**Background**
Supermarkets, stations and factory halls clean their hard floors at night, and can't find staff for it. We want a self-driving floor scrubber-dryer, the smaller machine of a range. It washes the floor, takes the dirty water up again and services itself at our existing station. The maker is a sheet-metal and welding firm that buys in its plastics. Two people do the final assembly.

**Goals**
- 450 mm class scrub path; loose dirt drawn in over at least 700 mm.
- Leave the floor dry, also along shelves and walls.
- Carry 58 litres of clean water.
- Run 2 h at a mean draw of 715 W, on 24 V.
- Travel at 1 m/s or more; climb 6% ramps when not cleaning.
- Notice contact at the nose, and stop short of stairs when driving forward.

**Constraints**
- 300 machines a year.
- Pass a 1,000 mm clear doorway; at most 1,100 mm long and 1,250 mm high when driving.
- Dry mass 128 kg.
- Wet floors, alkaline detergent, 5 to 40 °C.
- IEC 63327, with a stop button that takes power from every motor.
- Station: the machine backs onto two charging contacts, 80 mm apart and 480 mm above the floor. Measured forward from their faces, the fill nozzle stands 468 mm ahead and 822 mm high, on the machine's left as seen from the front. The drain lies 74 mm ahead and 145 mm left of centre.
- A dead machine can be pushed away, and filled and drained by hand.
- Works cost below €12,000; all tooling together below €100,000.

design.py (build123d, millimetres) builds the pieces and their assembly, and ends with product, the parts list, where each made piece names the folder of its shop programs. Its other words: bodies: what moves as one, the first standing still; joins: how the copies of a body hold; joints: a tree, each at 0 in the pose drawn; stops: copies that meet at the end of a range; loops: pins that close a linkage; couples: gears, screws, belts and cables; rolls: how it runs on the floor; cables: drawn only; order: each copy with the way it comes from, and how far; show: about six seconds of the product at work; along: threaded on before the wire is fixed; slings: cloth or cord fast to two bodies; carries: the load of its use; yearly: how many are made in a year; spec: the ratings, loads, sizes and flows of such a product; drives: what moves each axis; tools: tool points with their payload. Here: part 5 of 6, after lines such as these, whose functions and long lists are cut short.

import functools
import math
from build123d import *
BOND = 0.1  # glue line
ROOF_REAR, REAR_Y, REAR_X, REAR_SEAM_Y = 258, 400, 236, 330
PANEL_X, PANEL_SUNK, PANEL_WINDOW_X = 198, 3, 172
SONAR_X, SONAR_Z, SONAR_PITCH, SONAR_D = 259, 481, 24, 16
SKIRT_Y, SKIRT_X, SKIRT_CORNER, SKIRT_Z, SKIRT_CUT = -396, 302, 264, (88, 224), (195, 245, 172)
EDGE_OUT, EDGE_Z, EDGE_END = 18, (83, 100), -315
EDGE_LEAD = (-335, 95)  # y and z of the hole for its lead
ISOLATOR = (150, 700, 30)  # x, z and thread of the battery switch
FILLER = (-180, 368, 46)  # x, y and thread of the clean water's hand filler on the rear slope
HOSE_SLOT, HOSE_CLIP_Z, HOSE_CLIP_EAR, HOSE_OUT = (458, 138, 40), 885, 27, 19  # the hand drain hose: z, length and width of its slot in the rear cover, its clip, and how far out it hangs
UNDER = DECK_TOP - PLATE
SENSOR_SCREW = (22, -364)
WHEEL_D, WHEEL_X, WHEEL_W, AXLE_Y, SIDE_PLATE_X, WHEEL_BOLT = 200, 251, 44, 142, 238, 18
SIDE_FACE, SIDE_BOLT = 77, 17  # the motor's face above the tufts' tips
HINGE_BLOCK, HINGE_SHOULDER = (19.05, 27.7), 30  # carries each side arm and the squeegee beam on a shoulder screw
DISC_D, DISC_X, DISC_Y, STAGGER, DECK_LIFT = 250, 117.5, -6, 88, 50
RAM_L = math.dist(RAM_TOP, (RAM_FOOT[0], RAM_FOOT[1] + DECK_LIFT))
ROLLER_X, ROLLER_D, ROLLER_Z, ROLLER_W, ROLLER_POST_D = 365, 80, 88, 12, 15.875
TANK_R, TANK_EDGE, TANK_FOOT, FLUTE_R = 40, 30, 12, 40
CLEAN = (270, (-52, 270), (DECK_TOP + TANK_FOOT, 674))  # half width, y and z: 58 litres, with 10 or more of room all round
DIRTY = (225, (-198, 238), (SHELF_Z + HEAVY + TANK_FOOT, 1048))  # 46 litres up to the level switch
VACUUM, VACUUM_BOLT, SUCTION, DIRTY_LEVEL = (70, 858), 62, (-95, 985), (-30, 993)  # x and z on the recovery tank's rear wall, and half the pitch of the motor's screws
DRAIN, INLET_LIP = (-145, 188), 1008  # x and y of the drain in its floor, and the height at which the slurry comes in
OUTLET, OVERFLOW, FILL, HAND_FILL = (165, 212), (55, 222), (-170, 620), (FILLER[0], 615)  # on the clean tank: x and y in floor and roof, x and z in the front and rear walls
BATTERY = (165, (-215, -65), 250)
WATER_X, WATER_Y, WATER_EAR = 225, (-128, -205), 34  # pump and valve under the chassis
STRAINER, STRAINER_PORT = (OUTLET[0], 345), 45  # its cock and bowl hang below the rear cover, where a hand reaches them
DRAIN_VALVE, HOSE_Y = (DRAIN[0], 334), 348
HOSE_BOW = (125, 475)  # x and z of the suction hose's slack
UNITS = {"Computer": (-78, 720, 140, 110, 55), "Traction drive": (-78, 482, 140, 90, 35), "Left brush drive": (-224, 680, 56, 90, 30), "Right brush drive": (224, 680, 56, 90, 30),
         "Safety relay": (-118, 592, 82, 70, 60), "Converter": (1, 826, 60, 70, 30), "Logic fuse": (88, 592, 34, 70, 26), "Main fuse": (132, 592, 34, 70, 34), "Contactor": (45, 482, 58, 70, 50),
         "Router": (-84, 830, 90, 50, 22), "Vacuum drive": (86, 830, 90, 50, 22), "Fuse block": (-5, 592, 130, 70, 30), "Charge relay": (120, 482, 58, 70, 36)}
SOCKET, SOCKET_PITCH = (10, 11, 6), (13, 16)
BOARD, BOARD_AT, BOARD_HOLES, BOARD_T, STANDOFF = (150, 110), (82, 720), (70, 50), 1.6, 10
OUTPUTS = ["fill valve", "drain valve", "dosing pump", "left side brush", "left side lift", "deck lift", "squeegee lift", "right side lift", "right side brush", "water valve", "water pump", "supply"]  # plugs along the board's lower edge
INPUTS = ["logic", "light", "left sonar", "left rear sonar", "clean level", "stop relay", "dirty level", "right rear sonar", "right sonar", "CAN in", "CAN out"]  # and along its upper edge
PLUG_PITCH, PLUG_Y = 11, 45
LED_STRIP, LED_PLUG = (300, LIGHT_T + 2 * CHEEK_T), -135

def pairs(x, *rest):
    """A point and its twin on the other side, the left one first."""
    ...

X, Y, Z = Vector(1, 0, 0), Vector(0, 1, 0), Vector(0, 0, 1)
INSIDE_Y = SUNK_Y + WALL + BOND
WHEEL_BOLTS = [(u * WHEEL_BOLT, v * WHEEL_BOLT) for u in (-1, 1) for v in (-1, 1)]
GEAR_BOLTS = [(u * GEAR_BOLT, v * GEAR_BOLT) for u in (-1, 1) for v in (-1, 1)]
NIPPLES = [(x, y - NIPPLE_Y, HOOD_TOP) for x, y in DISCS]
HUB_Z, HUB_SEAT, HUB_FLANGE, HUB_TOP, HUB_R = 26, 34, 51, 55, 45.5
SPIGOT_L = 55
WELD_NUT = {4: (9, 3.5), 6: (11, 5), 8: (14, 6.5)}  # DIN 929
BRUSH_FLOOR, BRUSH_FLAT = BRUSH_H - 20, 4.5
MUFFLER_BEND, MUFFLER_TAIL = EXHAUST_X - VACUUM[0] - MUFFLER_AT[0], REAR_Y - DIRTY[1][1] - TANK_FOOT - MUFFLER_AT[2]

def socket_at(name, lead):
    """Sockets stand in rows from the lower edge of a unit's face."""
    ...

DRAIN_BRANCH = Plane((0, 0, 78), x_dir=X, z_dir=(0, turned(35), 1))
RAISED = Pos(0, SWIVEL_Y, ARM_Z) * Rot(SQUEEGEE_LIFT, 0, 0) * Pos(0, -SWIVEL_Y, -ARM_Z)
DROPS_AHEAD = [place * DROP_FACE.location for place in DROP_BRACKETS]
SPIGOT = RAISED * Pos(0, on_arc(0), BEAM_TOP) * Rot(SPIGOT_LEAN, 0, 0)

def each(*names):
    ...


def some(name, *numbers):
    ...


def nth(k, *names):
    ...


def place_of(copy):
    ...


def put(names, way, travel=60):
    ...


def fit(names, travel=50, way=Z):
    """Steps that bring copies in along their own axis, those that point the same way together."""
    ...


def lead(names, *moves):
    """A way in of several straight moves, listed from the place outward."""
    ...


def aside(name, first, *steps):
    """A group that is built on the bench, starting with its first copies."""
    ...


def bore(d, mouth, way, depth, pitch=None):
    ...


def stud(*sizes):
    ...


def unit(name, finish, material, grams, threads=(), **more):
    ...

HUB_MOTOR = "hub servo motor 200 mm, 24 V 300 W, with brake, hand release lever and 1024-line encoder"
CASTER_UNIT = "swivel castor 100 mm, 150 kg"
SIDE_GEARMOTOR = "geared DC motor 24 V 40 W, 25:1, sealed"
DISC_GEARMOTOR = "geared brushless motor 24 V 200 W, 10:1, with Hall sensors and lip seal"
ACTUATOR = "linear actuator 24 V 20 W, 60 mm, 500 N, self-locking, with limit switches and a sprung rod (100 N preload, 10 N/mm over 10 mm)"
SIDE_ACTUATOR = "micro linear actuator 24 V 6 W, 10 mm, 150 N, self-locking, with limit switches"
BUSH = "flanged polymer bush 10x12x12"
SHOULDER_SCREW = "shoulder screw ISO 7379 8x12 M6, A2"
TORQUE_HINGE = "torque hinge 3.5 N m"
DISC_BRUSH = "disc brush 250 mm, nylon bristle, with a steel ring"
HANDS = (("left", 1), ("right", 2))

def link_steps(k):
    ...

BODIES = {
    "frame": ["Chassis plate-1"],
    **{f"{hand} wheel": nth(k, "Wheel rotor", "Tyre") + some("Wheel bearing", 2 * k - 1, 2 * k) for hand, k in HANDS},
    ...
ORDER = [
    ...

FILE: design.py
    put(["@arm"], -Z, 200), lead(["Pivot pin-5"], -115 * X, -200 * Z), *fit(["Pivot clip-5"], 200, -X),
    *[step for k in (2, 1) for step in (link_steps(k), lead([f"@link {k}"], 60 * Y, -300 * Z))],
    lead(some("Pivot pin", 1, 3), -122 * X, -300 * Z), lead(some("Pivot clip", 1, 3), -16 * Z, 30 * X, -300 * Z),
    put(nth(1, "Actuator case", "Actuator rod"), -Z, 300), lead(["Eye pin-1"], -30 * X, -300 * Z), *fit(["Eye clip-1"], 300, -X),
    aside("deck", ["Deck plate-1"], put(each("Deck rim"), -Z), put(each("Deck lug"), Z), put(each("Deck cheek"), Z), put(each("Splash skirt"), -Z), put(each("Clamp band"), -Z), fit(each("Water nipple")), fit(each("Nipple nut")),
          [put(nth(k, "Disc motor", "Disc shaft"), Z, 200) for k in (1, 2)], fit(each("Disc motor screw")), fit(each("Key"), 10, X), put(each("Brush hub"), -Z), put(each("Magnet"), -Z),
          fit(some("End washer", 1, 2)), fit(some("End screw", 1, 2))),
    put(["@deck"], -Z, 300), lead(some("Pivot pin", 2, 4), -122 * X, -130 * Y, -300 * Z), lead(some("Pivot clip", 2, 4), -16 * Z, 8 * X, -140 * Y, 15 * X, -300 * Z),
    lead(["Eye pin-2"], -28 * X, 28 * Y, -350 * X), lead(["Eye clip-2"], -8 * Z, 50 * Y, 330 * X),
    aside("beam", ["Beam plate-1"], fit(each("Weld nut M8")), fit(each("Front wall", "Rear wall"), way=-Z), put(each("Channel end"), -Plane(RAISED).z_dir), fit(each("Spigot", "Roller post")),
          fit(each("Front blade", "Rear blade"), way=-Z), fit(each("Front strap", "Rear blade strap"), way=-Z), fit(each("Blade screw"), 15), fit(each("Bumper roller")), fit(some("Shoulder screw", 1, 2))),
    put(["@beam"], Plane(RAISED).y_dir, 200), lead(each("Star knob"), 40 * Plane(RAISED).z_dir, 200 * Y),
    put(nth(2, "Actuator case", "Actuator rod"), Y, 150), lead(["Eye pin-3"], -30 * X, 150 * Y), lead(["Eye clip-3"], -8 * Z, 150 * Y),
    aside("electronics", ["Bulkhead-1"], put(each("Slot ceiling", "Stay", "Sensor bracket"), -Y), put(each("Drop bracket"), Z), fit(each("Clinch nut", "Bulkhead nut", "Port guard"), 10), fit(each("Standoff"), way=-Z), lead(each("Low lidar"), 120 * Z, -150 * Y),
          lead(each("Low lidar screw"), 100 * Z, -150 * Y), fit(each("IO board", *UNITS), 150), fit(each("Board screw", "Unit screw"), 120), put(["Light cheek-2"], -Y, 120), put(each("Light bar"), -Y, 120), put(["Light cheek-1"], -Y, 120),
          put(each("LED strip"), X, 400), fit(each("Light screw"), 30), fit(each("Light nut"), 15), put(["Depth camera-1"], -Y), fit(each("Camera screw")),
          put(some("Drop sensor", 5, 6), -Y), [lead(some("Drop sensor screw", k, k + 1), 18 * Plane(place).z_dir, 150 * s * X) for s, k, place in zip((-1, 1), (9, 11), DROPS_AHEAD)]),
    put(["@electronics"], -Y, 150), *[lead(some("Bulkhead bolt", k, k + 2), 50 * Y, 100 * s * X) for s, k in ((-1, 1), (1, 2))],
    put(each("Detergent bottle"), Y, 100), *fit(each("Bottle screw")),
    aside("recovery tank", ["Recovery tank-1"], fit(some("Tank boss", *range(5, 13)) + each("Suction elbow", "Level switch", "Drain pickup"), 100),
          lead(each("Float pipe"), -150 * Y, 300 * Z), lead(each("Basket"), -80 * Y, 200 * Z), put(each("Tank rail"), -Z), fit(some("Tank washer", 5, 6, 7, 8)), fit(each("Rail screw"))),
    put(["@recovery tank"], Z, 400), *fit(each("Shelf screw")),
    aside("vacuum", ["Vacuum motor-1"], put(each("Vacuum gasket"), -Y), fit(each("Muffler"))), put(["@vacuum"], Y, 200), *fit(each("Vacuum screw")),
    aside("lid", ["Lid plate-1"], put(each("Lid stud"), Z), put(each("Lid"), Z), put(each("Lid grip"), Z), put(each("Lid gasket", "Lid strap"), -Z), put(["Strap washer-1"], -Z, 20),
          [put(nth(k, "Lid hinge base", "Lid hinge leaf"), -Z) for k in (1, 2)], fit(each("Lid nut"), 10)),
    put(["@lid"], Z, 350), put(each("Top lidar"), Z), *fit(each("Mast screw") + ["Strap washer-2"]), *fit(each("Strap screw")),
    # The battery slides in from the left side; it and all covers come off again without the rest
    aside("battery", ["Battery strap-1"], put(each("Battery pad"), -Z), put(each("Battery"), -Z, 300)), lead(["@battery"], 8 * Z, -520 * X), *[lead([f"Battery screw-{k}"], 20 * Z, 200 * s * X) for s, k in ((-1, 1), (1, 2))],
    *[step for s, hand, k in ((-1, "Left", 1), (1, "Right", 2)) for step in (aside(f"skirt {k}", [f"{hand} skirt-1"], put([f"Safety edge-{k}"], (s, -1, 0))), put([f"@skirt {k}"], (s, -1, 0)))], *fit(each("Skirt screw")),
    aside("bumper", ["Bumper cover-1"], put(each("Tape pad"), -Z), put(each("Bumper boss"), -Z)), put(["@bumper"], -Y, 150), *fit(each("Bumper screw"), 300),
    aside("left side", ["Left cover-1"], fit(["Vent-1"]), fit(each("Water inlet")), fit(each("Fill valve"))), aside("right side", ["Right cover-1"], fit(["Vent-2"])),
    put(["@left side"], -X, 80), put(["@right side"], X, 80),
    aside("top", ["Top cover-1"], fit(each("Stop button", "Touch screen", "Key switch", "Antenna", "Filler neck")), fit(each("Stop button nut", "Key switch nut", "Antenna nut", "Filler nut", "Filler cap"))),
    put(["@top"], Z, 200), *fit(each("Cover screw")), put(each("Pedestal"), Z),
    aside("rear", ["Rear cover-1"], fit(each("Charging block", "Isolator") + some("Sonar", 3, 4)), put(each("Hose clip"), Y), fit(each("Isolator nut", "Charging contact", "Clip screw")), fit(each("Block screw", "Clip nut")),
          fit(each("Contact lug")), fit(each("Contact washer")), fit(each("Contact screw"))),
    put(["@rear"], Y, 100), *fit(each("Rear screw")), put(each("Drain cuff"), Z, 80),
    put(each("Waist band"), -Y, 120), *fit(each("Waist screw")),
    aside("hood", ["Camera hood-1"], fit(["Depth camera-2"], way=-Z)),
    aside("front", ["Front shell-1"], put(each("Wing bezel", "Speaker", "Recorder", "Panel nut"), Y, 120), put(["@hood"], Y, 120), put(each("Camera panel", "Speaker strip"), -Y), fit(some("Sonar", 1, 2))),
    put(["@front"], -Y, 150), *fit(each("Shell screw")), put(each("Service panel"), -Y), *fit(each("Panel screw")),
    *[put(nth(k, "Disc brush", "Disc ring"), -Z) for k in (1, 2)], *fit(each("Side brush"), way=-Z), *fit(each("Brush washer")), *fit(each("Brush screw")),
]

FLOWS = [{"of": medium, "bar": bar, "bore": clear, "in": Plane(place_of(first)).from_local_coords(a), "out": Plane(place_of(last)).from_local_coords(b)} for medium, bar, clear, first, a, last, b in (
    ("water", 0, 6, "Water inlet-1", (0, 0, 18), "Fill valve-1", (0, -32, 12)),
    ("water", 0, 6, "Hose port-2", (0, 0, 16), "Hose port-1", (0, 0, 16)),
    ("water", 0, 6, "Filler elbow-1", (0, 40, 25), "Hose port-1", (0, 0, 16)),
    ("air", 0.15, 25, "Suction elbow-1", (0, -40, 25), "Muffler-1", (MUFFLER_TAIL - 6, 0, MUFFLER_BEND)))]


# ---- Cables, hoses and the lift rope
def port(copy, *point):
    """Where a lead ends: the copy's body, and a point given in the piece's own coordinates."""
    return next((body for body, members in BODIES.items() if copy in members), "frame"), Plane(place_of(copy)).from_local_coords(point)


def socket(name, lead):
    return port(f"{name}-1", *socket_at(name, lead), UNITS[name][4] - SOCKET[2])


def plug_at(name):
    row, y = (OUTPUTS, -PLUG_Y) if name in OUTPUTS else (INPUTS, PLUG_Y)
    return (row.index(name) - (len(row) - 1) / 2) * PLUG_PITCH, y


def plug(name):
    return port("IO board-1", *plug_at(name), BOARD_T)


def cable(d, colour, *route):
    """Runs straight between corners that are rounded to 3.3 diameters. A stop with a body and a direction starts or ends a free loop."""
    points = [Vector(stop[1] if isinstance(stop[0], str) else stop) for stop in route]
    stops, body = [], "frame"
    for k, (stop, point) in enumerate(zip(route, points)):
        before, after = ((b - a).normalized() for a, b in (points[max(k - 1, 0):][:2], points[min(k, len(points) - 2):][:2]))
        if isinstance(stop[0], str):
            stops.append([stop[0], point, Vector(stop[2]).normalized() if stop[2:] else after])
            body = stop[0] if stop[2:] else "frame"
        else:
            radius, angle, inward = 10 * d / 3, math.radians(before.get_angle(after)), (after - before * after.dot(before)).normalized()
            centre, steps = point - before * radius * math.tan(angle / 2) + inward * radius, math.ceil(angle / 0.55)
            for sin, cos in ((math.sin(angle * n / steps), math.cos(angle * n / steps)) for n in range(steps + 1)):
                stops.append([body, centre + (before * sin - inward * cos) * radius, before * cos + inward * sin])
    return {"d": d, "finish": colour, "through": [stop for stop, last in zip(stops, [None, *stops]) if not last or (stop[1] - last[1]).length > 0.5]}


SIGNAL, LIGHT_LEAD, MOTOR_LEAD, DRIVE_LEAD, MAIN_LEAD = 3, 4.5, 6, 7.5, 9  # power cores of 0.5, 0.75, 1.5, 2.5 to 4, and 6 mm2 or a single one of 16
RED, BLACK, ORANGE, GREY, BLUE, YELLOW, HOSE = (f"{colour} rubber" for colour in ("red", "black", "orange", "grey", "blue", "yellow", "white"))

# The battery, charging and logic rail leads are single cores; every other cable is a bundle of both poles and its signal cores, drawn round. Each ends in a keyed plug, and those to a cover
# have a plug 150 behind it and that much spare, tied in a loop. Plugs, spare loops, the battery's terminal boots and ties aren't drawn
# Hoses are given by their outside, and each has an ear clamp or worm-drive clamp on its barb, which isn't drawn
# The lift rope has a swaged eye in the actuator's rod and a loop round the rope bar; it is drawn from face to face
# Supply rails
#   Battery, 24 V (29.2 at the end of a charge), 100 A: plus through the main fuse, isolator and contactor, minus to the fuse block's return bar.
#   Charging, 67 A: from the plus contact through the charge relay to the main fuse, ahead of isolator and contactor. It charges a stopped or flat machine, and can't feed the drives past the stop.
#     The charger's voltage shuts the relay, and it opens by itself when the charging current ends, so the contacts are dead off the dock; the battery or the computer can open it by CAN.
#   Drive rail, 24 V, behind the contactor: from the fuse block to the traction drive (40 A), each brush drive (20 A), the vacuum drive (30 A) and the IO board's motor outputs (10 A).
#   Logic rail, 24 V, from the contactor's live side through the 10 A logic fuse: the IO board's own regulators (12 V, 0.5 A for sonars, level sensors and light; 3.3 V), and the converter.
#   Converter, 12 V, 8 A: computer, router, safety relay with its drop sensors, and contactor coil. Lidars take 12 V with their Ethernet, cameras 5 V by USB.
# Drivers and inputs
#   Wheel motors with brakes, release switches and encoders: the traction drive, one hybrid cable each through the hollow axle. Disc motors with Hall sensors: a brush drive each. Vacuum motor: the vacuum drive.
#   Side brush motors, pumps and valves: the IO board's fused switches. The four actuators: its bridges. LED strip: its 12 V switch. Sonars, level sensors and the safety relay's status: its inputs.
#   Stop button: two channels into the safety relay, which drops the contactor; the drives lose power, the brakes close and the water valve shuts. The key switch resets it. The levers behind the tyres free the brakes.
#   Safety edges and drop sensors: two channels each into the safety relay, which stops the traction drive by its safe inputs, and then lets it only creep away from the side that tripped.
#   CAN: computer, IO board, vacuum drive, brush drives, charge relay, traction drive, battery. Cameras, screen and speakers: the computer. Lidars and antenna: the router.
CABLES = [
    # Battery and charging
    cable(MAIN_LEAD, RED, port("Battery-1", 120, -35, BATTERY[2] + 14), (120, -175, 580), (200, -175, 580), (200, -365, 580), (200, -365, 505), (138, -365, 505), (138, -365, 567), socket("Main fuse", "battery")),
    cable(MAIN_LEAD, RED, socket("Main fuse", "isolator"), (126, -360, 583), (126, -360, 495), (210, -360, 495), (210, -360, 580), (210, -60, 580), (142, -60, 580), (142, -60, 700), port("Isolator-1", -8, 0, -44)),
    cable(MAIN_LEAD, RED, port("Isolator-1", 8, 0, -44), (158, 280, 700), (158, 280, 540), (280, 280, 540), (280, -230, 540), (215, -230, 540), (215, -295, 540), (-65, -295, 540), (-65, -370, 540), (-65, -370, 457), (64, -370, 457), socket("Contactor", "live")),
    cable(MAIN_LEAD, RED, socket("Contactor", "load"), (26, -360, 457), (-35, -360, 457), (-35, -360, 567), (47, -360, 567), socket("Fuse block", "feed")),
    cable(MAIN_LEAD, BLACK, port("Battery-1", 70, -35, BATTERY[2] + 14), (70, -175, 590), (70, -265, 590), (-215, -265, 590), (-215, -340, 590), (-215, -340, 660), (-31, -340, 660), (-31, -340, 567), socket("Fuse block", "battery return")),
    cable(MAIN_LEAD, RED, port("Contact lug-2", 33, 0, 4), (40, 372, 685), (40, -60, 685), (40, -60, 545), (40, -225, 545), (126, -225, 545), (126, -225, 395), (126, -345, 395), (126, -345, 457), socket("Charge relay", "dock")),
    cable(MAIN_LEAD, RED, socket("Charge relay", "battery"), (140, -360, 457), (65, -360, 457), (65, -360, 567), (126, -360, 567), socket("Main fuse", "charger")),
    cable(MAIN_LEAD, BLACK, port("Contact lug-1", 33, 0, 4), (-40, 372, 580), (-120, 372, 580), (-120, 280, 580), (-280, 280, 580), (-280, -240, 580), (-215, -240, 580), (-215, -340, 580), (-215, -340, 505), (-18, -340, 505), (-18, -340, 567), socket("Fuse block", "dock return")),
    # Drive rail and logic rail
    cable(MAIN_LEAD, BLACK, socket("Fuse block", "traction"), (-57, -370, 567), (5, -370, 567), (5, -370, 505), (5, -285, 505), (5, -285, 385), (-58, -285, 385), (-58, -350, 385), (-58, -350, 447), socket("Traction drive", "supply")),
    cable(DRIVE_LEAD, BLACK, socket("Fuse block", "left brush"), (-44, -335, 567), (-44, -335, 645), (-218, -335, 645), socket("Left brush drive", "supply")),
    cable(DRIVE_LEAD, BLACK, socket("Fuse block", "right brush"), (34, -335, 567), (34, -335, 505), (218, -335, 505), (218, -335, 645), socket("Right brush drive", "supply")),
    cable(DRIVE_LEAD, BLACK, socket("Fuse block", "vacuum"), (8, -335, 567), (8, -335, 815), (92, -335, 815), socket("Vacuum drive", "supply")),
    cable(MOTOR_LEAD, BLACK, socket("Fuse block", "board"), (21, -330, 567), (21, -330, 675), (142, -330, 675), plug("supply")),
    cable(MOTOR_LEAD, RED, socket("Contactor", "logic"), (52, -350, 457), (52, -350, 545), (125, -350, 545), (125, -350, 500), (82, -350, 500), (82, -350, 567), socket("Logic fuse", "feed")),
    cable(LIGHT_LEAD, RED, socket("Logic fuse", "converter"), (94, -350, 567), (94, -350, 817), (-18, -350, 817), socket("Converter", "feed")),
    cable(LIGHT_LEAD, RED, socket("Logic fuse", "board"), (82, -320, 583), (27, -320, 583), (27, -320, 765), plug("logic")),
    cable(LIGHT_LEAD, BLACK, socket("Fuse block", "logic return"), (-5, -325, 567), (-5, -325, 760), (55, -325, 760), (55, -325, 801), (20, -325, 801), socket("Converter", "return")),
    cable(LIGHT_LEAD, RED, socket("Converter", "computer"), (-6, -365, 801), (-130, -365, 801), (-130, -365, 675), socket("Computer", "supply")),
    cable(SIGNAL, RED, socket("Converter", "router"), (-18, -335, 801), (-110, -335, 801), (-110, -335, 845), (-110, -310, 845), (-110, -310, 815), socket("Router", "supply")),
    cable(SIGNAL, RED, socket("Converter", "safety"), (8, -320, 801), (8, -320, 583), (-70, -320, 583), (-70, -350, 583), (-98, -350, 583), socket("Safety relay", "supply")),
    # Motors. A lead to the deck is tied at the middle of its end's travel, so that its free span hardly changes; one to a side brush stands in a loop
    cable(MAIN_LEAD, ORANGE, socket("Traction drive", "left wheel"), (-110, -345, 447), (-110, -345, 385), (-110, -240, 385), (-110, -240, 265), (-110, 0, 265), (-205, 0, 265), (-205, 142, 265), (-205, AXLE_Y, WHEEL_D / 2), port("Wheel stator-1", 0, 0, 20)),
    cable(MAIN_LEAD, ORANGE, socket("Traction drive", "right wheel"), (-46, -355, 447), (75, -355, 447), (75, -355, 385), (75, -240, 385), (75, -240, 220), (75, -105, 220), (205, -105, 220), (205, 142, 220), (205, AXLE_Y, WHEEL_D / 2), port("Wheel stator-2", 0, 0, 20)),
    cable(DRIVE_LEAD, ORANGE, socket("Left brush drive", "motor"), (-204, -335, 645), (-204, -335, 550), (-204, -235, 550), (-204, -235, 390), (-125, -235, 390), (-125, -235, 260), (-60, -235, 260), (-60, -235, 195), (-115, -235, 195), ("frame", (-115, -205, 195), Y), (*port("Disc motor-1", 0, -48, 120), Y)),
    cable(DRIVE_LEAD, ORANGE, socket("Right brush drive", "motor"), (204, -335, 645), (204, -335, 590), (204, -250, 590), (115, -250, 590), (115, -250, 195), ("frame", (115, -205, 195), Y), (*port("Disc motor-2", 0, -48, 120), Y)),
    cable(DRIVE_LEAD, ORANGE, socket("Vacuum drive", "motor"), (106, -325, 815), (215, -325, 815), (215, -195, 815), (215, -195, 725), (215, 350, 725), (70, 350, 725), port("Vacuum motor-1", 0, 54, 100)),
    cable(LIGHT_LEAD, ORANGE, plug("left side brush"), (54, -315, 675), (54, -315, 520), (-5, -315, 520), (-5, -315, 400), (-85, -315, 400), (-85, -255, 400), (-85, -255, 245), (-85, -335, 245), (-85, -335, 195), (-132, -335, 195), ("frame", (-132, -335, 215), Z), (*port("Side motor-1", 0, 0, 130), -Z)),
    cable(LIGHT_LEAD, ORANGE, plug("right side brush"), (110, -325, 675), (110, -325, 635), (175, -325, 635), (175, -325, 390), (132, -325, 390), (132, -255, 390), (132, -255, 245), (132, -286, 245), (132, -286, 195), (132, -335, 195), ("frame", (132, -335, 215), Z), (*port("Side motor-2", 0, 0, 130), -Z)),
    cable(SIGNAL, ORANGE, plug("left side lift"), (66, -310, 675), (66, -310, 640), (66, -288, 640), (66, -288, 535), (-155, -288, 535), (-155, -288, 390), (-155, -250, 390), (-155, -250, 243), (-155, -288, 243), (-155, -288, 270), (-203, -288, 270), port("Side actuator case-1", 0, 18, -12)),
    cable(SIGNAL, ORANGE, plug("right side lift"), (98, -310, 675), (98, -310, 640), (175, -310, 640), (175, -310, 385), (140, -310, 385), (140, -255, 385), (140, -255, 245), (140, -288, 245), (140, -288, 270), (203, -288, 270), port("Side actuator case-2", 0, 18, -12)),
    cable(LIGHT_LEAD, ORANGE, plug("deck lift"), (76, -320, 675), (76, -320, 590), (110, -320, 590), (110, -320, 405), (145, -320, 405), (145, -235, 405), (145, -235, 270), (145, 0, 270), (110, 0, 270), (110, 0, 233), (110, 41, 233), port("Actuator case-1", 49, 0, -30)),
    cable(LIGHT_LEAD, ORANGE, plug("squeegee lift"), (88, -315, 675), (88, -315, 755), (200, -315, 755), (200, -200, 755), (200, -200, 720), (200, 265, 720), (100, 265, 720), (100, 265, 496), (100, 300, 496), port("Actuator case-2", 49, 0, -30)),
    # Pumps, valves and light
    cable(LIGHT_LEAD, BLACK, plug("water pump"), (132, -320, 675), (132, -320, 640), (190, -320, 640), (190, -320, 525), (190, -235, 525), (155, -235, 525), (155, -235, 265), (155, -128, 265), (155, -128, 155), (225, -128, 155), port("Water pump-1", 0, 0, -100)),
    cable(LIGHT_LEAD, BLACK, plug("water valve"), (120, -315, 675), (120, -315, 635), (155, -315, 635), (155, -280, 635), (155, -280, 390), (155, -240, 390), (155, -240, 260), (190, -240, 260), (190, -205, 260), (190, -205, 185), (225, -205, 185), port("Water valve-1", 0, 0, -72)),
    cable(LIGHT_LEAD, BLACK, plug("dosing pump"), (44, -315, 675), (44, -315, 635), (-175, -315, 635), (-175, -315, 395), (-140, -315, 395), (-140, -255, 395), (-140, -255, 180), (-225, -255, 180), (-225, -128, 180), port("Dosing pump-1", 0, 0, -78)),
    cable(LIGHT_LEAD, BLACK, plug("fill valve"), (22, -315, 675), (22, -315, 780), (-220, -315, 780), (-220, -245, 780), (-274, -245, 780), (-274, -245, 880), (-274, -60, 880), port("Fill valve-1", 0, 40, 12)),
    cable(LIGHT_LEAD, BLACK, plug("drain valve"), (32, -315, 675), (32, -315, 785), (-200, -315, 785), (-200, -270, 785), (-200, -270, 680), (-200, 280, 680), (-200, 280, 605), (-200, 374, 605), (-200, 374, 320), port("Drain valve-1", -20, 40, 40)),
    cable(SIGNAL, BLACK, plug("light"), (38, -310, 765), (38, -310, 855), (38, -286, 855), (38, -286, 877), (-135, -286, 877), port("LED strip-1", LED_PLUG, 0, 0)),
    # Stop circuit and controls
    cable(LIGHT_LEAD, YELLOW, socket("Safety relay", "stop button"), (-150, -355, 599), (-150, -355, 810), (-195, -355, 810), (-195, -205, 810), (-230, -205, 810), (-230, 275, 810), (-230, 275, 977), (-150, 275, 977), (-150, 308, 977), port("Stop button-1", 0, 0, -24)),
    cable(SIGNAL, YELLOW, socket("Safety relay", "left edge"), (-150, -355, 583), (-150, -355, 390), (-150, -250, 390), (-150, -250, 220), (-150, -300, 220), (-285, -300, 220), (-285, -335, 220), (-285, -335, 95), port("Safety edge-1", SKIRT_X + BOND, EDGE_LEAD[0], sum(EDGE_Z) - EDGE_LEAD[1])),
    cable(SIGNAL, YELLOW, socket("Safety relay", "right edge"), (-138, -360, 583), (-138, -360, 400), (110, -360, 400), (110, -255, 400), (110, -255, 220), (110, -300, 220), (285, -300, 220), (285, -335, 220), (285, -335, 95), port("Safety edge-2", SKIRT_X + BOND, *EDGE_LEAD)),
    cable(SIGNAL, YELLOW, socket("Safety relay", "drop 1"), (-150, -350, 567), (-150, -350, 515), (-150, -320, 515), (-150, -320, 400), (-150, -245, 400), (-150, -245, 265), (-150, -90, 265), port("Drop sensor-1", 0, 8, -12)),
    cable(SIGNAL, YELLOW, socket("Safety relay", "drop 2"), (-138, -350, 567), (-138, -350, 400), (-138, -230, 400), (85, -230, 400), (85, -230, 265), (85, -90, 265), port("Drop sensor-2", 0, 8, -12)),
    cable(SIGNAL, YELLOW, socket("Safety relay", "drop 3"), (-124, -355, 567), (-145, -355, 567), (-145, -355, 400), (-145, -240, 400), (-145, -240, 265), (-145, -15, 265), (-250, -15, 265), (-250, 280, 265), (-215, 280, 265), port("Drop sensor-3", 0, 8, -12)),
    cable(SIGNAL, YELLOW, socket("Safety relay", "drop 4"), (-112, -350, 567), (-112, -350, 430), (-80, -350, 430), (-80, -350, 405), (-80, -250, 405), (-80, -250, 265), (-80, 180, 265), (140, 180, 265), (140, 180, 235), (140, 260, 235), (140, 260, 265), (215, 260, 265), port("Drop sensor-4", 0, 8, -12)),
    cable(SIGNAL, YELLOW, socket("Safety relay", "drop 5"), (-98, -365, 567), (-98, -365, 505), (-183, -365, 505), (-183, -365, 384), (-183, -341, 384), port("Drop sensor-5", 0, 8, -12)),
    cable(SIGNAL, YELLOW, socket("Safety relay", "drop 6"), (-86, -365, 567), (-86, -365, 495), (-86, -341, 495), (95, -341, 495), (95, -341, 465), (183, -341, 465), (183, -341, 384), port("Drop sensor-6", 0, 8, -12)),
    cable(SIGNAL, YELLOW, socket("Safety relay", "coil"), (-112, -360, 583), (38, -360, 583), (38, -360, 457), socket("Contactor", "coil")),
    cable(SIGNAL, YELLOW, socket("Safety relay", "enable"), (-124, -360, 583), (-124, -360, 447), (-124, -335, 447), (-98, -335, 447), socket("Traction drive", "enable")),
    cable(SIGNAL, GREY, socket("Safety relay", "status"), (-86, -350, 583), (-86, -350, 670), (82, -350, 670), (82, -350, 765), plug("stop relay")),
    cable(SIGNAL, YELLOW, socket("Safety relay", "key"), (-138, -350, 599), (-138, -350, 815), (-200, -350, 815), (-200, -200, 815), (-200, -200, 983), (-230, -200, 983), (-230, 255, 983), (-120, 255, 983), (-120, 290, 983), (128, 290, 983), (128, 312, 983), port("Key switch-1", 0, 0, -22)),
    cable(MOTOR_LEAD, GREY, socket("Computer", "screen"), (-117, -355, 675), (-117, -355, 840), (-195, -355, 840), (-195, -265, 840), (-240, -265, 840), (-240, 255, 840), (-125, 255, 840), (-125, 255, 982), (-125, 312, 982), (0, 312, 982), port("Touch screen-1", 0, 0, -13)),
    cable(SIGNAL, BLACK, socket("Router", "antenna"), (-58, -315, 815), (-58, -315, 845), (205, -315, 845), (205, -200, 845), (230, -200, 845), (230, 317, 845), (230, 317, 925), (164, 317, 925), (164, 317, 990), port("Antenna-1", 0, 0, -14)),
    # Sensors
    cable(LIGHT_LEAD, BLUE, socket("Router", "top lidar"), (-97, -315, 815), (-190, -315, 815), (-190, -240, 815), (-190, -240, 940), (0, -240, 940), port("Top lidar-1", 0, 10, 0)),
    cable(LIGHT_LEAD, BLUE, socket("Router", "low lidar"), (-84, -345, 815), (-84, -345, 685), (-225, -345, 685), (-225, -345, 455), (0, -345, 455), port("Low lidar-1", 0, -15, 40)),
    cable(LIGHT_LEAD, BLUE, socket("Router", "network"), (-71, -325, 815), (-40, -325, 815), (-40, -325, 780), (-91, -325, 780), (-91, -360, 780), (-91, -360, 675), socket("Computer", "network")),
    cable(LIGHT_LEAD, GREY, socket("Computer", "upper camera"), (-65, -350, 675), (-65, -350, 860), (-65, -295, 860), (-65, -295, 932), (30, -295, 932), port("Depth camera-1", 30, 0, -25)),
    cable(LIGHT_LEAD, GREY, socket("Computer", "lower camera"), (-52, -349, 675), (-52, -349, 845), (0, -349, 845), port("Depth camera-2", 0, 0, -25)),
    cable(SIGNAL, GREY, socket("Computer", "recorder"), (-78, -368, 675), (-55, -368, 675), (-55, -368, 510), (0, -368, 510), port("Recorder-1", 0, -14, 10)),
    cable(SIGNAL, GREY, socket("Computer", "left speaker"), (-104, -365, 675), (-80, -365, 675), (-80, -365, 481), (-80, -340, 481), (-103, -340, 481), port("Speaker-1", 0, 0, 24)),
    cable(SIGNAL, GREY, socket("Computer", "right speaker"), (-39, -365, 675), (-39, -365, 575), (45, -365, 575), (45, -365, 481), (45, -335, 481), (103, -335, 481), port("Speaker-2", 0, 0, 24)),
    cable(SIGNAL, GREY, plug("left sonar"), (49, -310, 765), (49, -310, 635), (-175, -310, 635), (-175, -285, 635), (-175, -285, 493), (-237, -285, 493), (-237, -307, 493), port("Sonar-1", SONAR_PITCH / 2, 0, -17.5)),
    cable(SIGNAL, GREY, plug("right sonar"), (115, -330, 765), (115, -330, 700), (237, -330, 700), (237, -330, 515), (237, -307, 515), (237, -307, 493), port("Sonar-2", SONAR_PITCH / 2, 0, -17.5)),
    cable(SIGNAL, GREY, plug("left rear sonar"), (60, -315, 765), (60, -315, 790), (-220, -315, 790), (-220, -190, 790), (-220, -190, 720), (-220, 315, 720), (-195, 315, 720), (-195, 315, 493), port("Sonar-3", SONAR_PITCH / 2, 0, -17.5)),
    cable(SIGNAL, GREY, plug("right rear sonar"), (104, -310, 765), (104, -310, 800), (195, -310, 800), (195, -270, 800), (195, -270, 680), (195, 315, 680), (195, 315, 493), port("Sonar-4", SONAR_PITCH / 2, 0, -17.5)),
    cable(SIGNAL, GREY, plug("clean level"), (71, -310, 765), (71, -310, 645), (71, -280, 645), (-165, -280, 645), (-165, -280, 410), (-135, -280, 410), (-135, -255, 410), (-135, -255, 272), (-135, 175, 272), (-135, 175, 240), (-135, 212, 240), (-165, 212, 240), port("Level sensor-1", 0, 0, 20)),
    cable(SIGNAL, GREY, plug("dirty level"), (93, -310, 765), (93, -310, 805), (200, -310, 805), (200, -200, 805), (200, -200, 993), (230, -200, 993), (230, 275, 993), (-30, 275, 993), port("Level switch-1", 0, 0, 20)),
    # CAN
    cable(SIGNAL, BLUE, socket("Computer", "CAN"), (-26, -345, 675), (126, -345, 675), (126, -345, 765), plug("CAN in")),
    cable(SIGNAL, BLUE, plug("CAN out"), (137, -315, 765), (137, -315, 790), (66, -315, 790), (66, -315, 815), socket("Vacuum drive", "CAN in")),
    cable(SIGNAL, BLUE, socket("Vacuum drive", "CAN out"), (80, -320, 815), (80, -320, 770), (230, -320, 770), (230, -320, 645), socket("Right brush drive", "CAN in")),
    cable(SIGNAL, BLUE, socket("Right brush drive", "CAN out"), (244, -330, 645), (244, -330, 500), (100, -330, 500), (100, -330, 457), socket("Charge relay", "CAN in")),
    cable(SIGNAL, BLUE, socket("Charge relay", "CAN out"), (114, -325, 457), (114, -325, 425), (-84, -325, 425), (-84, -325, 447), socket("Traction drive", "CAN in")),
    cable(SIGNAL, BLUE, socket("Traction drive", "CAN out"), (-72, -325, 447), (-72, -325, 530), (-244, -325, 530), (-244, -325, 645), socket("Left brush drive", "CAN in")),
    cable(SIGNAL, BLUE, socket("Left brush drive", "CAN out"), (-230, -320, 645), (-230, -320, 560), (-200, -320, 560), (-200, -175, 560), (-100, -175, 560), port("Battery-1", -100, -35, BATTERY[2] + 14)),
    # Water, detergent and air
    cable(12, HOSE, port("Fill valve-1", 0, -36, 12), (-274, -60, 620), (-274, -145, 620), (-170, -145, 620), port("Hose port-2", 0, 0, 20)),
    cable(12, HOSE, port("Hose port-1", 0, 0, 20), (*OUTLET, UNDER - STRAINER_PORT), port("Water filter-1", 0, -70, -STRAINER_PORT)),
    cable(12, HOSE, port("Water filter-1", 38, 12, -STRAINER_PORT), (270, STRAINER[1] + 12, UNDER - STRAINER_PORT), (270, 10, UNDER - STRAINER_PORT), (WATER_X, -60, UNDER - 22), port("Water pump-1", 0, 32, -22)),
    cable(12, HOSE, port("Water pump-1", 0, -32, -22), port("Water valve-1", 0, 32, -22)),
    cable(7.5, HOSE, port("Water valve-1", 0, -32, -22), (225, -265, 255), (225, -265, 180), (225, -180, 180), (60, -180, 180), (60, -180, 255), (-115, -180, 255), (-115, -235, 255), (-115, -235, 125), ("frame", (-115, -160, 125), Y), ("deck", (-DISC_X, NIPPLES[0][1] - 28, 157), Y), (*NIPPLES[0][:2], 157), port("Water nipple-1", 0, 0, 18)),
    cable(7.5, HOSE, port("Water valve-1", -32, 12, -22), (150, -193, 255), (150, -265, 255), (205, -265, 255), (205, -265, 195), (135, -265, 195), (135, -265, 125), ("frame", (135, -235, 125), Y), ("deck", (DISC_X, NIPPLES[1][1] - 28, 157), Y), (*NIPPLES[1][:2], 157), port("Water nipple-2", 0, 0, 18)),
    cable(6, HOSE, port("Detergent bottle-1", 0, -237, -3), (0, -225, 695), (-290, -225, 695), (-290, -225, 360), (-225, -225, 360), (-225, -225, 255), port("Dosing pump-1", 0, -32, -22)),
    cable(6, HOSE, port("Dosing pump-1", 0, 32, -22), (-225, -35, 255), (70, -35, 255), (70, -116, 255), port("Water pump-1", -32, 12, -22)),
    cable(12, HOSE, port("Overflow elbow-1", 0, 26, 9.5), (55, 348, 684), (185, 348, 684), (185, 348, 345), (100, 348, 345), port("Overflow spout-1", 0, 0, 24)),
    cable(38, HOSE, port("Filler neck-1", 0, 0, -40), (FILLER[0], 322, 919), (FILLER[0], CLEAN[1][1] + 25, 760), port("Filler elbow-1", 0, 45, 25)),
    cable(31, BLACK, port("Drain pickup-1", 0, 40, 21), (*DRAIN_VALVE, DIRTY[2][0] - 21), port("Drain valve-1", 0, 0, 155)),
    cable(31, BLACK, port("Drain valve-1", *DRAIN_BRANCH.from_local_coords((0, 0, 70))), (DRAIN[0], REAR_Y + HOSE_OUT, 479), port("Drain cuff-1", 0, 0, -62)),
    # The wire-reinforced suction hose hangs in a bow behind the clean tank; the lowered, swung squeegee draws the bow nearly straight
    cable(45, BLACK, port("Suction elbow-1", 0, -45, 25), (SUCTION[0], DIRTY[1][1] + 25, 830), (-10, 338, 690), (HOSE_BOW[0], 338, HOSE_BOW[1] + 55), ("frame", (HOSE_BOW[0], 338, HOSE_BOW[1]), -Z), (*port("Spigot-1", 0, 0, SPIGOT_L), -Plane(SPIGOT).z_dir)),
    # Lift rope
    cable(3, "stainless steel", port("Actuator rod-2", 0, 0, -RAM_L - 9), port("Rope bar-1", 4.8, 0, 0)),
]


def at_work(turns):
    """Side brushes sweep inward at the front; the discs counter-rotate, two and a half times as fast."""
    return {"left side brush": 360 * turns, "right side brush": -360 * turns, "left disc": 900 * turns, "right disc": -900 * turns}


def side_lifts(stroke):
    return {f"{hand} side lift": stroke for hand, _ in HANDS}


product = {
    "name": "Autonomous floor scrubber-dryer",
    "yearly": 300,
    "pieces": {
        "Chassis plate": {"folder": "chassis_plate", "material": "mild steel S235", "finish": "#35373a paint"},
        "Side plate": {"folder": "side_plate", "material": "mild steel S235", "finish": "#35373a paint"},
        "Cross member": {"folder": "cross_member", "material": "mild steel S235", "finish": "#35373a paint"},
        "Caster cheek": {"folder": "caster_cheek", "material": "mild steel S235", "finish": "#35373a paint"},
        "Caster mount": {"folder": "caster_mount", "material": "mild steel S235", "finish": "#35373a paint"},
        "Caster rib": {"folder": "caster_rib", "material": "mild steel S235", "finish": "#35373a paint"},
        "Chassis lug": {"folder": "chassis_lug", "material": "mild steel S235", "finish": "#35373a paint"},
        "Lift lug": {"folder": "lift_lug", "material": "mild steel S235", "finish": "#35373a paint"},
        "Front post": {"folder": "front_post", "material": "mild steel S235", "finish": "#35373a paint"},
        "Rear post": {"folder": "rear_post", "material": "mild steel S235", "finish": "#35373a paint"},
        "Top rail": {"folder": "top_rail", "material": "mild steel S235", "finish": "#35373a paint"},
        "Cross rail": {"folder": "cross_rail", "material": "mild steel S235", "finish": "#35373a paint"},
        "Shelf angle": {"folder": "shelf_angle", "material": "mild steel S235", "finish": "#35373a paint"},
        "Rear strap": {"folder": "rear_strap", "material": "mild steel S235", "finish": "#35373a paint"},
        "Mast": {"folder": "mast", "material": "mild steel S235", "finish": "#35373a paint"},
        "Battery tray": {"folder": "battery_tray", "material": "mild steel S235", "finish": "#35373a paint"},
        "Drip tray": {"folder": "drip_tray", "material": "steel DC01", "finish": "#35373a paint"},
        "Tank bearer": {"folder": "tank_bearer", "material": "rubber EPDM", "finish": "black rubber"},
        "Cover boss": {"folder": "cover_boss", "material": "mild steel S235", "finish": "#35373a paint"},
        "Weld nut M4": unit("weld nut DIN 929 M4", "#35373a paint", "steel", 1.5, [bore(4, (0, 0, -0.6), Z, WELD_NUT[4][1] + 0.6)]),
        "Weld nut M6": unit("weld nut DIN 929 M6", "#35373a paint", "steel", 3, [bore(6, (0, 0, -0.6), Z, WELD_NUT[6][1] + 0.6)]),
        "Weld nut M8": unit("weld nut DIN 929 M8, A2", "stainless steel", "stainless steel 304", 6, [bore(8, (0, 0, -0.6), Z, WELD_NUT[8][1] + 0.6)]),
        "Weld nut M5": unit("flanged weld nut ISO 21670 M5", "#35373a paint", "steel", 2.5, [bore(5, (0, 0, 0), Z, 5)]),

        "Wheel stator": unit(HUB_MOTOR, "steel", "steel", 2700, [bore(8, (*p, 0), Z, 13) for p in WHEEL_BOLTS]),
        "Wheel rotor": unit(HUB_MOTOR, "aluminium", "aluminium", 1900),
        "Tyre": unit(HUB_MOTOR, "grey rubber", "rubber", 480),
        "Brake lever": unit(HUB_MOTOR, "#c0281e paint", "steel", 110),
        "Wheel bearing": unit(HUB_MOTOR, "steel", "steel", 22),
        "Wheel screw": {"bought": "ISO4762 M8x16", "finish": "stainless steel"},
        "Caster plate": unit(CASTER_UNIT, "zinc steel", "steel", 420),
        "Caster fork": unit(CASTER_UNIT, "zinc steel", "steel", 430),
        "Caster wheel": unit(CASTER_UNIT, "black rubber", "rubber", 300),
        "Caster screw": {"bought": "ISO4762 M8x12", "finish": "stainless steel"},
        "Drop sensor": unit("narrow-beam time-of-flight drop sensor 12 V, 2 m, with two switching outputs", "black plastic", "ABS", 15, [bore(3, p, -Z, 10) for p in pairs(8, 0, 0)]),
        "Drop sensor screw": {"bought": "ISO4762 M3x10", "finish": "stainless steel"},
        "Water filter": unit("water strainer, 80 mesh, with screw bowl and shut-off cock", "white plastic", "PP", 190),
        "Water pump": unit("diaphragm pump 24 V 20 W, 2 l/min", "black plastic", "PP", 520),
        "Water valve": unit("solenoid valve 24 V 6 W", "black plastic", "PP", 180),
        "Dosing pump": unit("peristaltic pump 24 V 5 W", "black plastic", "PP", 190),
        "Water screw": {"bought": "ISO4762 M5x12", "finish": "stainless steel"},
        "Drain valve": unit("motorised ball valve DN25, 24 V 5 W", "grey plastic", "PP", 380),
        "Overflow spout": unit("bulkhead hose barb M16 for 8 mm hose", "white plastic", "PP", 7, [stud(16, (0, 0, 0), -Z, 12, 1.5)]),
        "Spout nut": unit("panel nut M16x1.5", "white plastic", "PP", 2, [bore(16, (0, 0, 0), Z, 6, 1.5)]),
        "Side bracket": {"folder": "side_bracket", "material": "mild steel S235", "finish": "#35373a paint"},
        "Side arm": {"folder": "side_arm", "material": "mild steel S235", "finish": "#35373a paint"},
        "Hinge block": {"folder": "hinge_block", "material": "stainless steel 304", "finish": "stainless steel"},
        "Hinge bush": unit(BUSH, "#d8c98a plastic", "acetal (POM)", 1),
        "Hinge screw": unit("shoulder screw ISO 7379 10x30 M8, A2", "stainless steel", "stainless steel 304", 33, [stud(8, (0, 0, -HINGE_SHOULDER), -Z, 13)]),
        "Hinge nut": {"bought": "ISO4032 M8", "finish": "stainless steel"},
        "Side actuator case": unit(SIDE_ACTUATOR, "black plastic", "aluminium", 95),
        "Side actuator rod": unit(SIDE_ACTUATOR, "aluminium", "aluminium", 25),
        "Side pin": unit(SHOULDER_SCREW, "stainless steel", "stainless steel 304", 14, [stud(6, (0, 0, -ROLLER_W), -Z, 11)]),
        "Side pin nut": {"bought": "ISO4032 M6", "finish": "stainless steel"},
        "Side motor": unit(SIDE_GEARMOTOR, "black paint", "steel", 1050, [bore(5, (u * SIDE_BOLT, v * SIDE_BOLT, 0), Z, 10) for u in (-1, 1) for v in (-1, 1)]),
        "Side shaft": unit(SIDE_GEARMOTOR, "steel", "steel", 70, [bore(5, (0, 0, BRUSH_FLOOR + 0.5 - SIDE_FACE), Z, 14)]),
        "Side brush": unit("side brush 340 mm, nylon bristle tufts", "#3c3d40 plastic", "nylon bristle", 480),
        "Side motor screw": {"bought": "ISO4762 M5x12", "finish": "stainless steel"},
        "Brush washer": unit("large washer ISO 7093 M5, A2", "stainless steel", "stainless steel 304", 2),
        "Brush screw": unit("wing screw DIN 316 M5x12, A2", "stainless steel", "stainless steel 304", 7, [stud(5, (0, 0, 0), -Z, 12)]),
        "Deck plate": {"folder": "deck_plate", "material": "stainless steel 304", "finish": "stainless steel"},
        "Deck rim": {"folder": "deck_rim", "material": "stainless steel 304", "finish": "stainless steel"},
        "Splash skirt": {"folder": "splash_skirt", "material": "rubber NBR", "finish": "black rubber"},
        "Clamp band": unit("worm-drive band clamp 9 mm, A2", "stainless steel", "stainless steel 304", 85, flexible=True),
        "Deck cheek": {"folder": "deck_cheek", "material": "stainless steel 304", "finish": "stainless steel"},
        "Deck lug": {"folder": "deck_lug", "material": "stainless steel 304", "finish": "stainless steel"},
        "Disc motor": unit(DISC_GEARMOTOR, "black paint", "steel", 3400, [bore(6, (*p, 0), Z, 14) for p in GEAR_BOLTS]),
        "Disc shaft": unit(DISC_GEARMOTOR, "steel", "steel", 330, [bore(6, (0, 0, HUB_SEAT + 0.5), Z, 17.5)]),
        "Key": unit("parallel key DIN 6885 B 5x5x16", "steel", "steel", 3),
        "Brush hub": {"folder": "brush_hub", "material": "aluminium 6061-T6", "finish": "aluminium"},
        "Disc brush": unit(DISC_BRUSH, "#2f4f7f plastic", "nylon bristle", 790),
        "Disc ring": unit(DISC_BRUSH, "zinc steel", "steel", 60),
        "Disc motor screw": {"bought": "ISO4762 M6x14", "finish": "stainless steel"},
        "Magnet": {"bought": "MAGNET 12x4"},
        "End washer": unit("large washer ISO 7093 M6, A2", "stainless steel", "stainless steel 304", 3),
        "End screw": {"bought": "ISO4762 M6x14", "finish": "stainless steel"},
        "Water nipple": unit("hose nipple M8 for 5 mm hose", "stainless steel", "stainless steel 304", 10, [stud(8, (0, 0, 0), -Z, 8)]),
        "Nipple nut": {"bought": "ISO4035 M8", "finish": "stainless steel"},
        "Link plate": {"folder": "link_plate", "material": "stainless steel 304", "finish": "stainless steel"},
        "Pivot tube": {"folder": "pivot_tube", "material": "stainless steel 304", "finish": "stainless steel"},
        "Pivot bush": unit(BUSH, "#d8c98a plastic", "acetal (POM)", 1),
        "Pivot pin": unit("clevis pin 10x108 with clip groove, A2", "stainless steel", "stainless steel 304", 68),
        "Pivot clip": {"bought": "DIN6799 8", "finish": "stainless steel"},
        "Actuator case": unit(ACTUATOR, "aluminium", "aluminium", 620),
        "Actuator rod": unit(ACTUATOR, "stainless steel", "stainless steel 304", 110),
        "Eye pin": unit("clevis pin 8x27 with clip groove, A2", "stainless steel", "stainless steel 304", 13),
        "Eye clip": {"bought": "DIN6799 6", "finish": "stainless steel"},
        "Swivel housing": {"folder": "swivel_housing", "material": "aluminium 6061-T6", "finish": "aluminium"},
        "Swivel outer ring": {"bought": "BEARING 6002"},
        "Swivel inner ring": {"bought": "BEARING 6002"},
        "Housing screw": {"bought": "ISO4762 M5x16", "finish": "stainless steel"},
        "Bearing spacer": {"folder": "bearing_spacer", "material": "stainless steel 304", "finish": "stainless steel"},
        "Swivel spindle": {"folder": "swivel_spindle", "material": "stainless steel 304", "finish": "stainless steel"},
        "Swivel fork": {"folder": "swivel_fork", "material": "stainless steel 304", "finish": "stainless steel"},
        "Arm plate": {"folder": "arm_plate", "material": "stainless steel 304", "finish": "stainless steel"},
        "Rope bar": {"folder": "rope_bar", "material": "stainless steel 304", "finish": "stainless steel"},
        "Pitch block": {"folder": "pitch_block", "material": "aluminium 6061-T6", "finish": "aluminium"},
        "Pitch screw": {"bought": "ISO4762 M6x14", "finish": "stainless steel"},
        "Mount plate": {"folder": "mount_plate", "material": "stainless steel 304", "finish": "stainless steel"},
        "Beam plate": {"folder": "beam_plate", "material": "stainless steel 304", "finish": "stainless steel"},
        "Front wall": {"folder": "front_wall", "material": "stainless steel 304", "finish": "stainless steel"},
        "Rear wall": {"folder": "rear_wall", "material": "stainless steel 304", "finish": "stainless steel"},
        "Channel end": {"folder": "channel_end", "material": "stainless steel 304", "finish": "stainless steel"},
        "Front blade": {"folder": "front_blade", "material": "rubber NBR", "finish": "#55565a rubber"},
        "Rear blade": {"folder": "rear_blade", "material": "rubber NBR", "finish": "#55565a rubber"},
        "Front strap": {"folder": "front_strap", "material": "stainless steel 304", "finish": "stainless steel"},
        "Rear blade strap": {"folder": "rear_blade_strap", "material": "stainless steel 304", "finish": "stainless steel"},
        "Blade screw": {"bought": "ISO7380 M4x10", "finish": "stainless steel"},
        "Spigot": {"folder": "spigot", "material": "stainless steel 304", "finish": "stainless steel"},
        "Star knob": unit("star knob 40 with stud M8x16", "black plastic", "PA6-GF30", 25, [stud(8, (0, 0, 0), -Z, 16)]),
        "Roller post": {"folder": "roller_post", "material": "stainless steel 304", "finish": "stainless steel"},
        "Bumper roller": {"folder": "bumper_roller", "material": "acetal (POM)", "finish": "#c8c9cb plastic"},
        "Carriage wheel": {"folder": "carriage_wheel", "material": "acetal (POM)", "finish": "white plastic"},
        "Carriage washer": {"bought": "ISO7089 M6", "finish": "stainless steel"},
        "Shoulder screw": unit(SHOULDER_SCREW, "stainless steel", "stainless steel 304", 14, [stud(6, (0, 0, -ROLLER_W), -Z, 11)]),
        "Carriage nut": {"bought": "ISO4035 M6", "finish": "stainless steel"},
        "Left skirt": {"folder": "left_skirt", "material": "steel DC01", "finish": "#8f9295 paint"},
        "Right skirt": {"folder": "right_skirt", "material": "steel DC01", "finish": "#8f9295 paint"},
        "Safety edge": unit("safety edge switch strip, EPDM, self-adhesive", "black rubber", "rubber EPDM", 95),
        "Skirt screw": {"bought": "ISO7380 M5x10", "finish": "stainless steel"},
        "Bulkhead": {"folder": "bulkhead", "material": "steel DC01", "finish": "#d4d6d8 paint"},
        "Slot ceiling": {"folder": "slot_ceiling", "material": "steel DC01", "finish": "#d4d6d8 paint"},
        "Stay": {"folder": "stay", "material": "steel DC01", "finish": "#d4d6d8 paint"},
        "Sensor bracket": {"folder": "sensor_bracket", "material": "steel DC01", "finish": "#d4d6d8 paint"},
        "Drop bracket": {"folder": "drop_bracket", "material": "steel DC01", "finish": "#d4d6d8 paint"},
        "Clinch nut": {"bought": "CLINCH M4"},
        "Standoff": {"bought": "STANDOFF M3x10"},
        "IO board": {"folder": "io_board", "material": "FR4", "finish": "green"},
        "Board screw": {"bought": "ISO4762 M3x6", "finish": "stainless steel"},
        "Computer": unit("navigation computer 12 V 35 W, fanless", "black paint", "aluminium", 1100),
        "Traction drive": unit("dual servo drive 24 V 2 x 15 A, 45 A peak, CAN, with brake outputs, brake chopper and safe stop and direction inputs", "aluminium", "aluminium", 520),
        "Left brush drive": unit("brushless motor drive 24 V 15 A, CAN", "black paint", "aluminium", 230),
        "Right brush drive": unit("brushless motor drive 24 V 15 A, CAN", "black paint", "aluminium", 230),
        "Safety relay": unit("configurable safety relay 12 V, ten two-channel inputs, three outputs, with reset", "yellow plastic", "PA6", 260),
        "Converter": unit("DC converter 18-36 V to 12 V 100 W", "aluminium", "aluminium", 220),
        "Logic fuse": unit("fuse 10 A in its holder", "black plastic", "PA6", 35),
        "Main fuse": unit("fuse 100 A in its holder", "black plastic", "PA6", 90),
        "Contactor": unit("contactor 24 V 100 A, coil 12 V", "black plastic", "PA6", 380),
        "Router": unit("wireless router 12 V 5 W with Ethernet switch", "black paint", "aluminium", 160),
        "Vacuum drive": unit("PWM motor speed controller 24 V 40 A, CAN", "aluminium", "aluminium", 150),
        "Fuse block": unit("fuse block 24 V 100 A, six ways, with return bar", "black plastic", "PA6", 300),
        "Charge relay": unit("charge relay 24 V 100 A with 80 A fuse and CAN, coil fed by the charger, zero-current drop-out", "black plastic", "PA6", 330),
        "Unit screw": {"bought": "ISO4762 M4x8", "finish": "stainless steel"},
        "Low lidar": unit("2D lidar 12 V 3 W, 270 degrees", "black plastic", "PC", 170),
        "Low lidar screw": {"bought": "ISO4762 M4x8", "finish": "stainless steel"},
        "Light bar": {"folder": "light_bar", "material": "acrylic", "finish": "white plastic"},
        "Light cheek": {"folder": "light_cheek", "material": "ABS", "finish": "#55585c plastic"},
        "LED strip": {"folder": "led_strip", "material": "FR4", "finish": "white"},
        "Light screw": {"bought": "ISO7380 M4x25", "finish": "stainless steel"},
        "Light nut": {"bought": "ISO10511 M4"},
        "Depth camera": unit("depth camera, USB 5 V 2 W", "black plastic", "aluminium", 75, [bore(4, p, -Y, 9) for p in pairs(SENSOR_SCREW[0], 12.5, INSIDE_Y - PANEL_SUNK - SENSOR_SCREW[1])]),
        "Camera screw": {"bought": "ISO4762 M4x8", "finish": "stainless steel"},
        "Bulkhead bolt": {"bought": "ISO4762 M5x8", "finish": "stainless steel"},
        "Bulkhead nut": {"bought": "CLINCH M5"},
        "Port guard": unit("self-adhesive edge guard for 2 mm sheet, EPDM", "black rubber", "rubber EPDM", 4),
        "Slot guard": unit("self-adhesive edge guard for 3 mm sheet, EPDM", "black rubber", "rubber EPDM", 5),
        "Axle grommet": unit("cable grommet for a 16 mm hole, EPDM", "black rubber", "rubber EPDM", 2),
        "Left cover": {"folder": "left_cover", "material": "ABS", "finish": "#d4d6d8 paint"},
        "Right cover": {"folder": "right_cover", "material": "ABS", "finish": "#d4d6d8 paint"},
        "Cover screw": {"bought": "ISO10642 M4x12", "finish": "#d4d6d8 paint"},
        "Vent": unit("round louvre vent 50 mm", "black plastic", "ABS", 8),
        "Water inlet": {"folder": "water_inlet", "material": "ABS", "finish": "#d4d6d8 paint"},
        "Fill valve": unit("solenoid elbow valve 24 V 6 W, push-fit 16 mm with grab ring", "white plastic", "PP", 110),
        "Battery": unit("lithium iron phosphate battery 24 V 67 Ah with protection board and thermistor", "#30343a paint", "steel", 17000),
        "Battery strap": {"folder": "battery_strap", "material": "mild steel S235", "finish": "#35373a paint"},
        "Battery screw": {"bought": "ISO4762 M6x10", "finish": "stainless steel"},
        "Battery pad": unit("self-adhesive sponge strip 40x6, EPDM", "black rubber", "foam", 10),
        "Clean tank": {"folder": "clean_tank", "material": "HDPE", "finish": "#dfe6ea plastic"},
        "Recovery tank": {"folder": "recovery_tank", "material": "HDPE", "finish": "#6d7378 plastic"},
        "Tank boss": unit("spin-weld boss with M6 insert", "white plastic", "HDPE", 9, [bore(6, (0, 0, TANK_FOOT), -Z, 10.5)]),
        "Hose port": unit("spin-weld barb for 8 mm hose", "white plastic", "HDPE", 6),
        "Overflow elbow": unit("weldable elbow barb for 8 mm hose", "white plastic", "HDPE", 7),
        "Level sensor": unit("hydrostatic level sensor 12 V with pulse output, in a spin-weld housing", "black plastic", "HDPE", 25),
        "Clean tank screw": {"bought": "ISO4762 M6x14", "finish": "stainless steel"},
        "Tank washer": unit("heavy washer DIN 7349 M6, A2", "stainless steel", "stainless steel 304", 4.6),
        "Filler elbow": unit("tank elbow for 32 mm hose, weldable", "white plastic", "HDPE", 25),
        "Filler neck": unit("deck filler for 32 mm hose, thread 46x2", "black plastic", "PP", 28, [stud(FILLER[2], (0, 0, 0), -Z, 14, 2), stud(FILLER[2], (0, 0, 3), Z, 10, 2)]),
        "Filler cap": unit("vented filler cap, thread 46x2", "#2f4f7f plastic", "PP", 13, [bore(FILLER[2], (0, 0, 0), Z, 9, 2)]),
        "Filler nut": unit("panel nut 46x2", "black plastic", "PP", 4, [bore(FILLER[2], (0, 0, 0), Z, 6, 2)]),
        "Drain cuff": unit("drain hose cuff for 25 mm hose, with screw cap", "black plastic", "PP", 28),
        "Hose clip": unit("snap clip for 32 mm pipe", "black plastic", "PP", 6),
        "Clip screw": {"bought": "ISO7380 M4x12", "finish": "stainless steel"},
        "Clip nut": {"bought": "ISO10511 M4"},
        "Level switch": unit("capacitive level switch 12 V in a spin-weld housing", "black plastic", "HDPE", 25),
        "Drain pickup": unit("floor elbow for 25 mm hose, weldable", "white plastic", "HDPE", 28),
        "Suction elbow": unit("tank elbow for 38 mm hose, weldable", "grey plastic", "HDPE", 60),
        "Basket": unit("debris basket with riser, push fit on 40 mm pipe", "yellow plastic", "PP", 85),
        "Float pipe": unit("float shut-off with screen and standpipe, weldable", "grey plastic", "HDPE", 190),
        "Detergent bottle": unit("washer bottle 1.5 l with ears and filler neck", "white plastic", "HDPE", 190),
        "Bottle screw": {"bought": "ISO4762 M4x10", "finish": "stainless steel"},
        "Tank rail": {"folder": "tank_rail", "material": "mild steel S235", "finish": "#35373a paint"},
        "Rail screw": {"bought": "ISO4762 M6x16", "finish": "stainless steel"},
        "Shelf screw": {"bought": "ISO4762 M6x16", "finish": "stainless steel"},
        "Vacuum gasket": {"folder": "vacuum_gasket", "material": "foam", "finish": "black rubber"},
        "Vacuum motor": unit("bypass vacuum motor 24 V 550 W, 15 kPa", "zinc steel", "steel", 2300),
        "Muffler": unit("elbow exhaust muffler 40 mm with band clamp", "black plastic", "PP", 120),
        "Vacuum screw": {"bought": "ISO4762 M6x12", "finish": "stainless steel"},
        "Top lidar": unit("2D lidar 12 V 3 W, 360 degrees", "black plastic", "PC", 150),
        "Mast screw": {"bought": "ISO4762 M4x10", "finish": "stainless steel"},
        "Lid": {"folder": "lid", "material": "ABS", "finish": "#d4d6d8 paint"},
        "Lid grip": {"folder": "lid_grip", "material": "aluminium 5052-H32", "finish": "#1d1e20 paint"},
        "Lid plate": {"folder": "lid_plate", "material": "aluminium 5052-H32", "finish": "aluminium"},
        "Lid gasket": unit("hollow sponge seal 14x11, EPDM, self-adhesive, 22 N/m", "black rubber", "foam", 45),
        "Lid strap": unit("webbing stay strap 15x1.2 with eyelets", "black fabric", "webbing", 9),
        "Strap washer": {"bought": "ISO7089 M4", "finish": "stainless steel"},
        "Strap screw": {"bought": "ISO4762 M4x10", "finish": "stainless steel"},
        "Lid hinge base": unit(TORQUE_HINGE, "stainless steel", "stainless steel 304", 45),
        "Lid hinge leaf": unit(TORQUE_HINGE, "stainless steel", "stainless steel 304", 30),
        "Lid stud": {"bought": "STUD M4x12"},
        "Lid nut": {"bought": "ISO10511 M4"},
        "Top cover": {"folder": "top_cover", "material": "ABS", "finish": "#d4d6d8 paint"},
        "Pedestal": {"folder": "pedestal", "material": "ABS", "finish": "#d4d6d8 paint"},
        "Stop button": unit("emergency stop button 22 mm, two break contacts", "#c0281e plastic", "PA6", 45, [stud(22, (0, 0, 0), -Z, 14, 1.5)]),
        "Touch screen": unit("touch screen 7 inch 12 V 6 W with adhesive gasket", "black plastic", "PC", 330),
        "Key switch": unit("key switch 16 mm 24 V", "chrome", "zinc", 30, [stud(16, (0, 0, 0), -Z, 14, 1)]),
        "Antenna": unit("stub antenna with M6 bulkhead thread", "black plastic", "ABS", 10, [stud(6, (0, 0, 0), -Z, 14, 0.75)]),
        "Stop button nut": unit("panel nut M22x1.5", "zinc steel", "steel", 7, [bore(22, (0, 0, 0), Z, 4, 1.5)]),
        "Key switch nut": unit("panel nut M16x1", "zinc steel", "steel", 5, [bore(16, (0, 0, 0), Z, 4, 1)]),
        "Antenna nut": unit("panel nut M6x0.75", "zinc steel", "steel", 2, [bore(6, (0, 0, 0), Z, 4, 0.75)]),
        "Isolator": unit("battery isolator switch 150 A", "#c0281e plastic", "PA6", 210, [stud(ISOLATOR[2], (0, 0, 0), -Z, 14, 1.5)]),
        "Isolator nut": unit("panel nut M30x1.5", "zinc steel", "steel", 10, [bore(ISOLATOR[2], (0, 0, 0), Z, 4, 1.5)]),
        "Rear cover": {"folder": "rear_cover", "material": "ABS", "finish": "#d4d6d8 paint"},
        "Rear screw": {"bought": "ISO7380 M5x12", "finish": "stainless steel"},
        "Charging block": {"folder": "charging_block", "material": "acetal (POM)", "finish": "black plastic"},
        "Block screw": {"bought": "ISO7380 M4x20", "finish": "stainless steel"},
        "Charging contact": {"folder": "charging_contact", "material": "brass C360", "finish": "nickel"},
        "Contact lug": unit("cable lug DIN 46235 16-6, tinned", "tin", "copper", 10),
        "Contact washer": unit("conical spring washer DIN 6796 M6, A2", "stainless steel", "stainless steel 304", 1.5),
        "Contact screw": {"bought": "ISO4762 M6x12", "finish": "stainless steel"},
        "Sonar": unit("two-eye ultrasonic sensor 12 V with adhesive gasket", "#26272a plastic", "ABS", 22),
        "Bumper cover": {"folder": "bumper_cover", "material": "ABS", "finish": "#d4d6d8 paint"},
        "Bumper boss": {"folder": "bumper_boss", "material": "ABS", "finish": "grey plastic"},
        "Tape pad": unit("acrylic foam tape disc 19x1.6", "grey rubber", "foam", 0.3),
        "Bumper screw": {"bought": "ISO4762 M5x16", "finish": "stainless steel"},
        "Waist band": {"folder": "waist_band", "material": "ABS", "finish": "#d4d6d8 paint"},
        "Waist screw": {"bought": "ISO7380 M4x10", "finish": "stainless steel"},
        "Front shell": {"folder": "front_shell", "material": "ABS", "finish": "#d4d6d8 paint"},
        "Wing bezel": {"folder": "wing_bezel", "material": "ABS", "finish": "#1d1e20 paint"},
        "Camera hood": {"folder": "camera_hood", "material": "ABS", "finish": "#a9acaf paint"},
        "Camera panel": {"folder": "camera_panel", "material": "aluminium 5052-H32", "finish": "#8f9295 paint"},
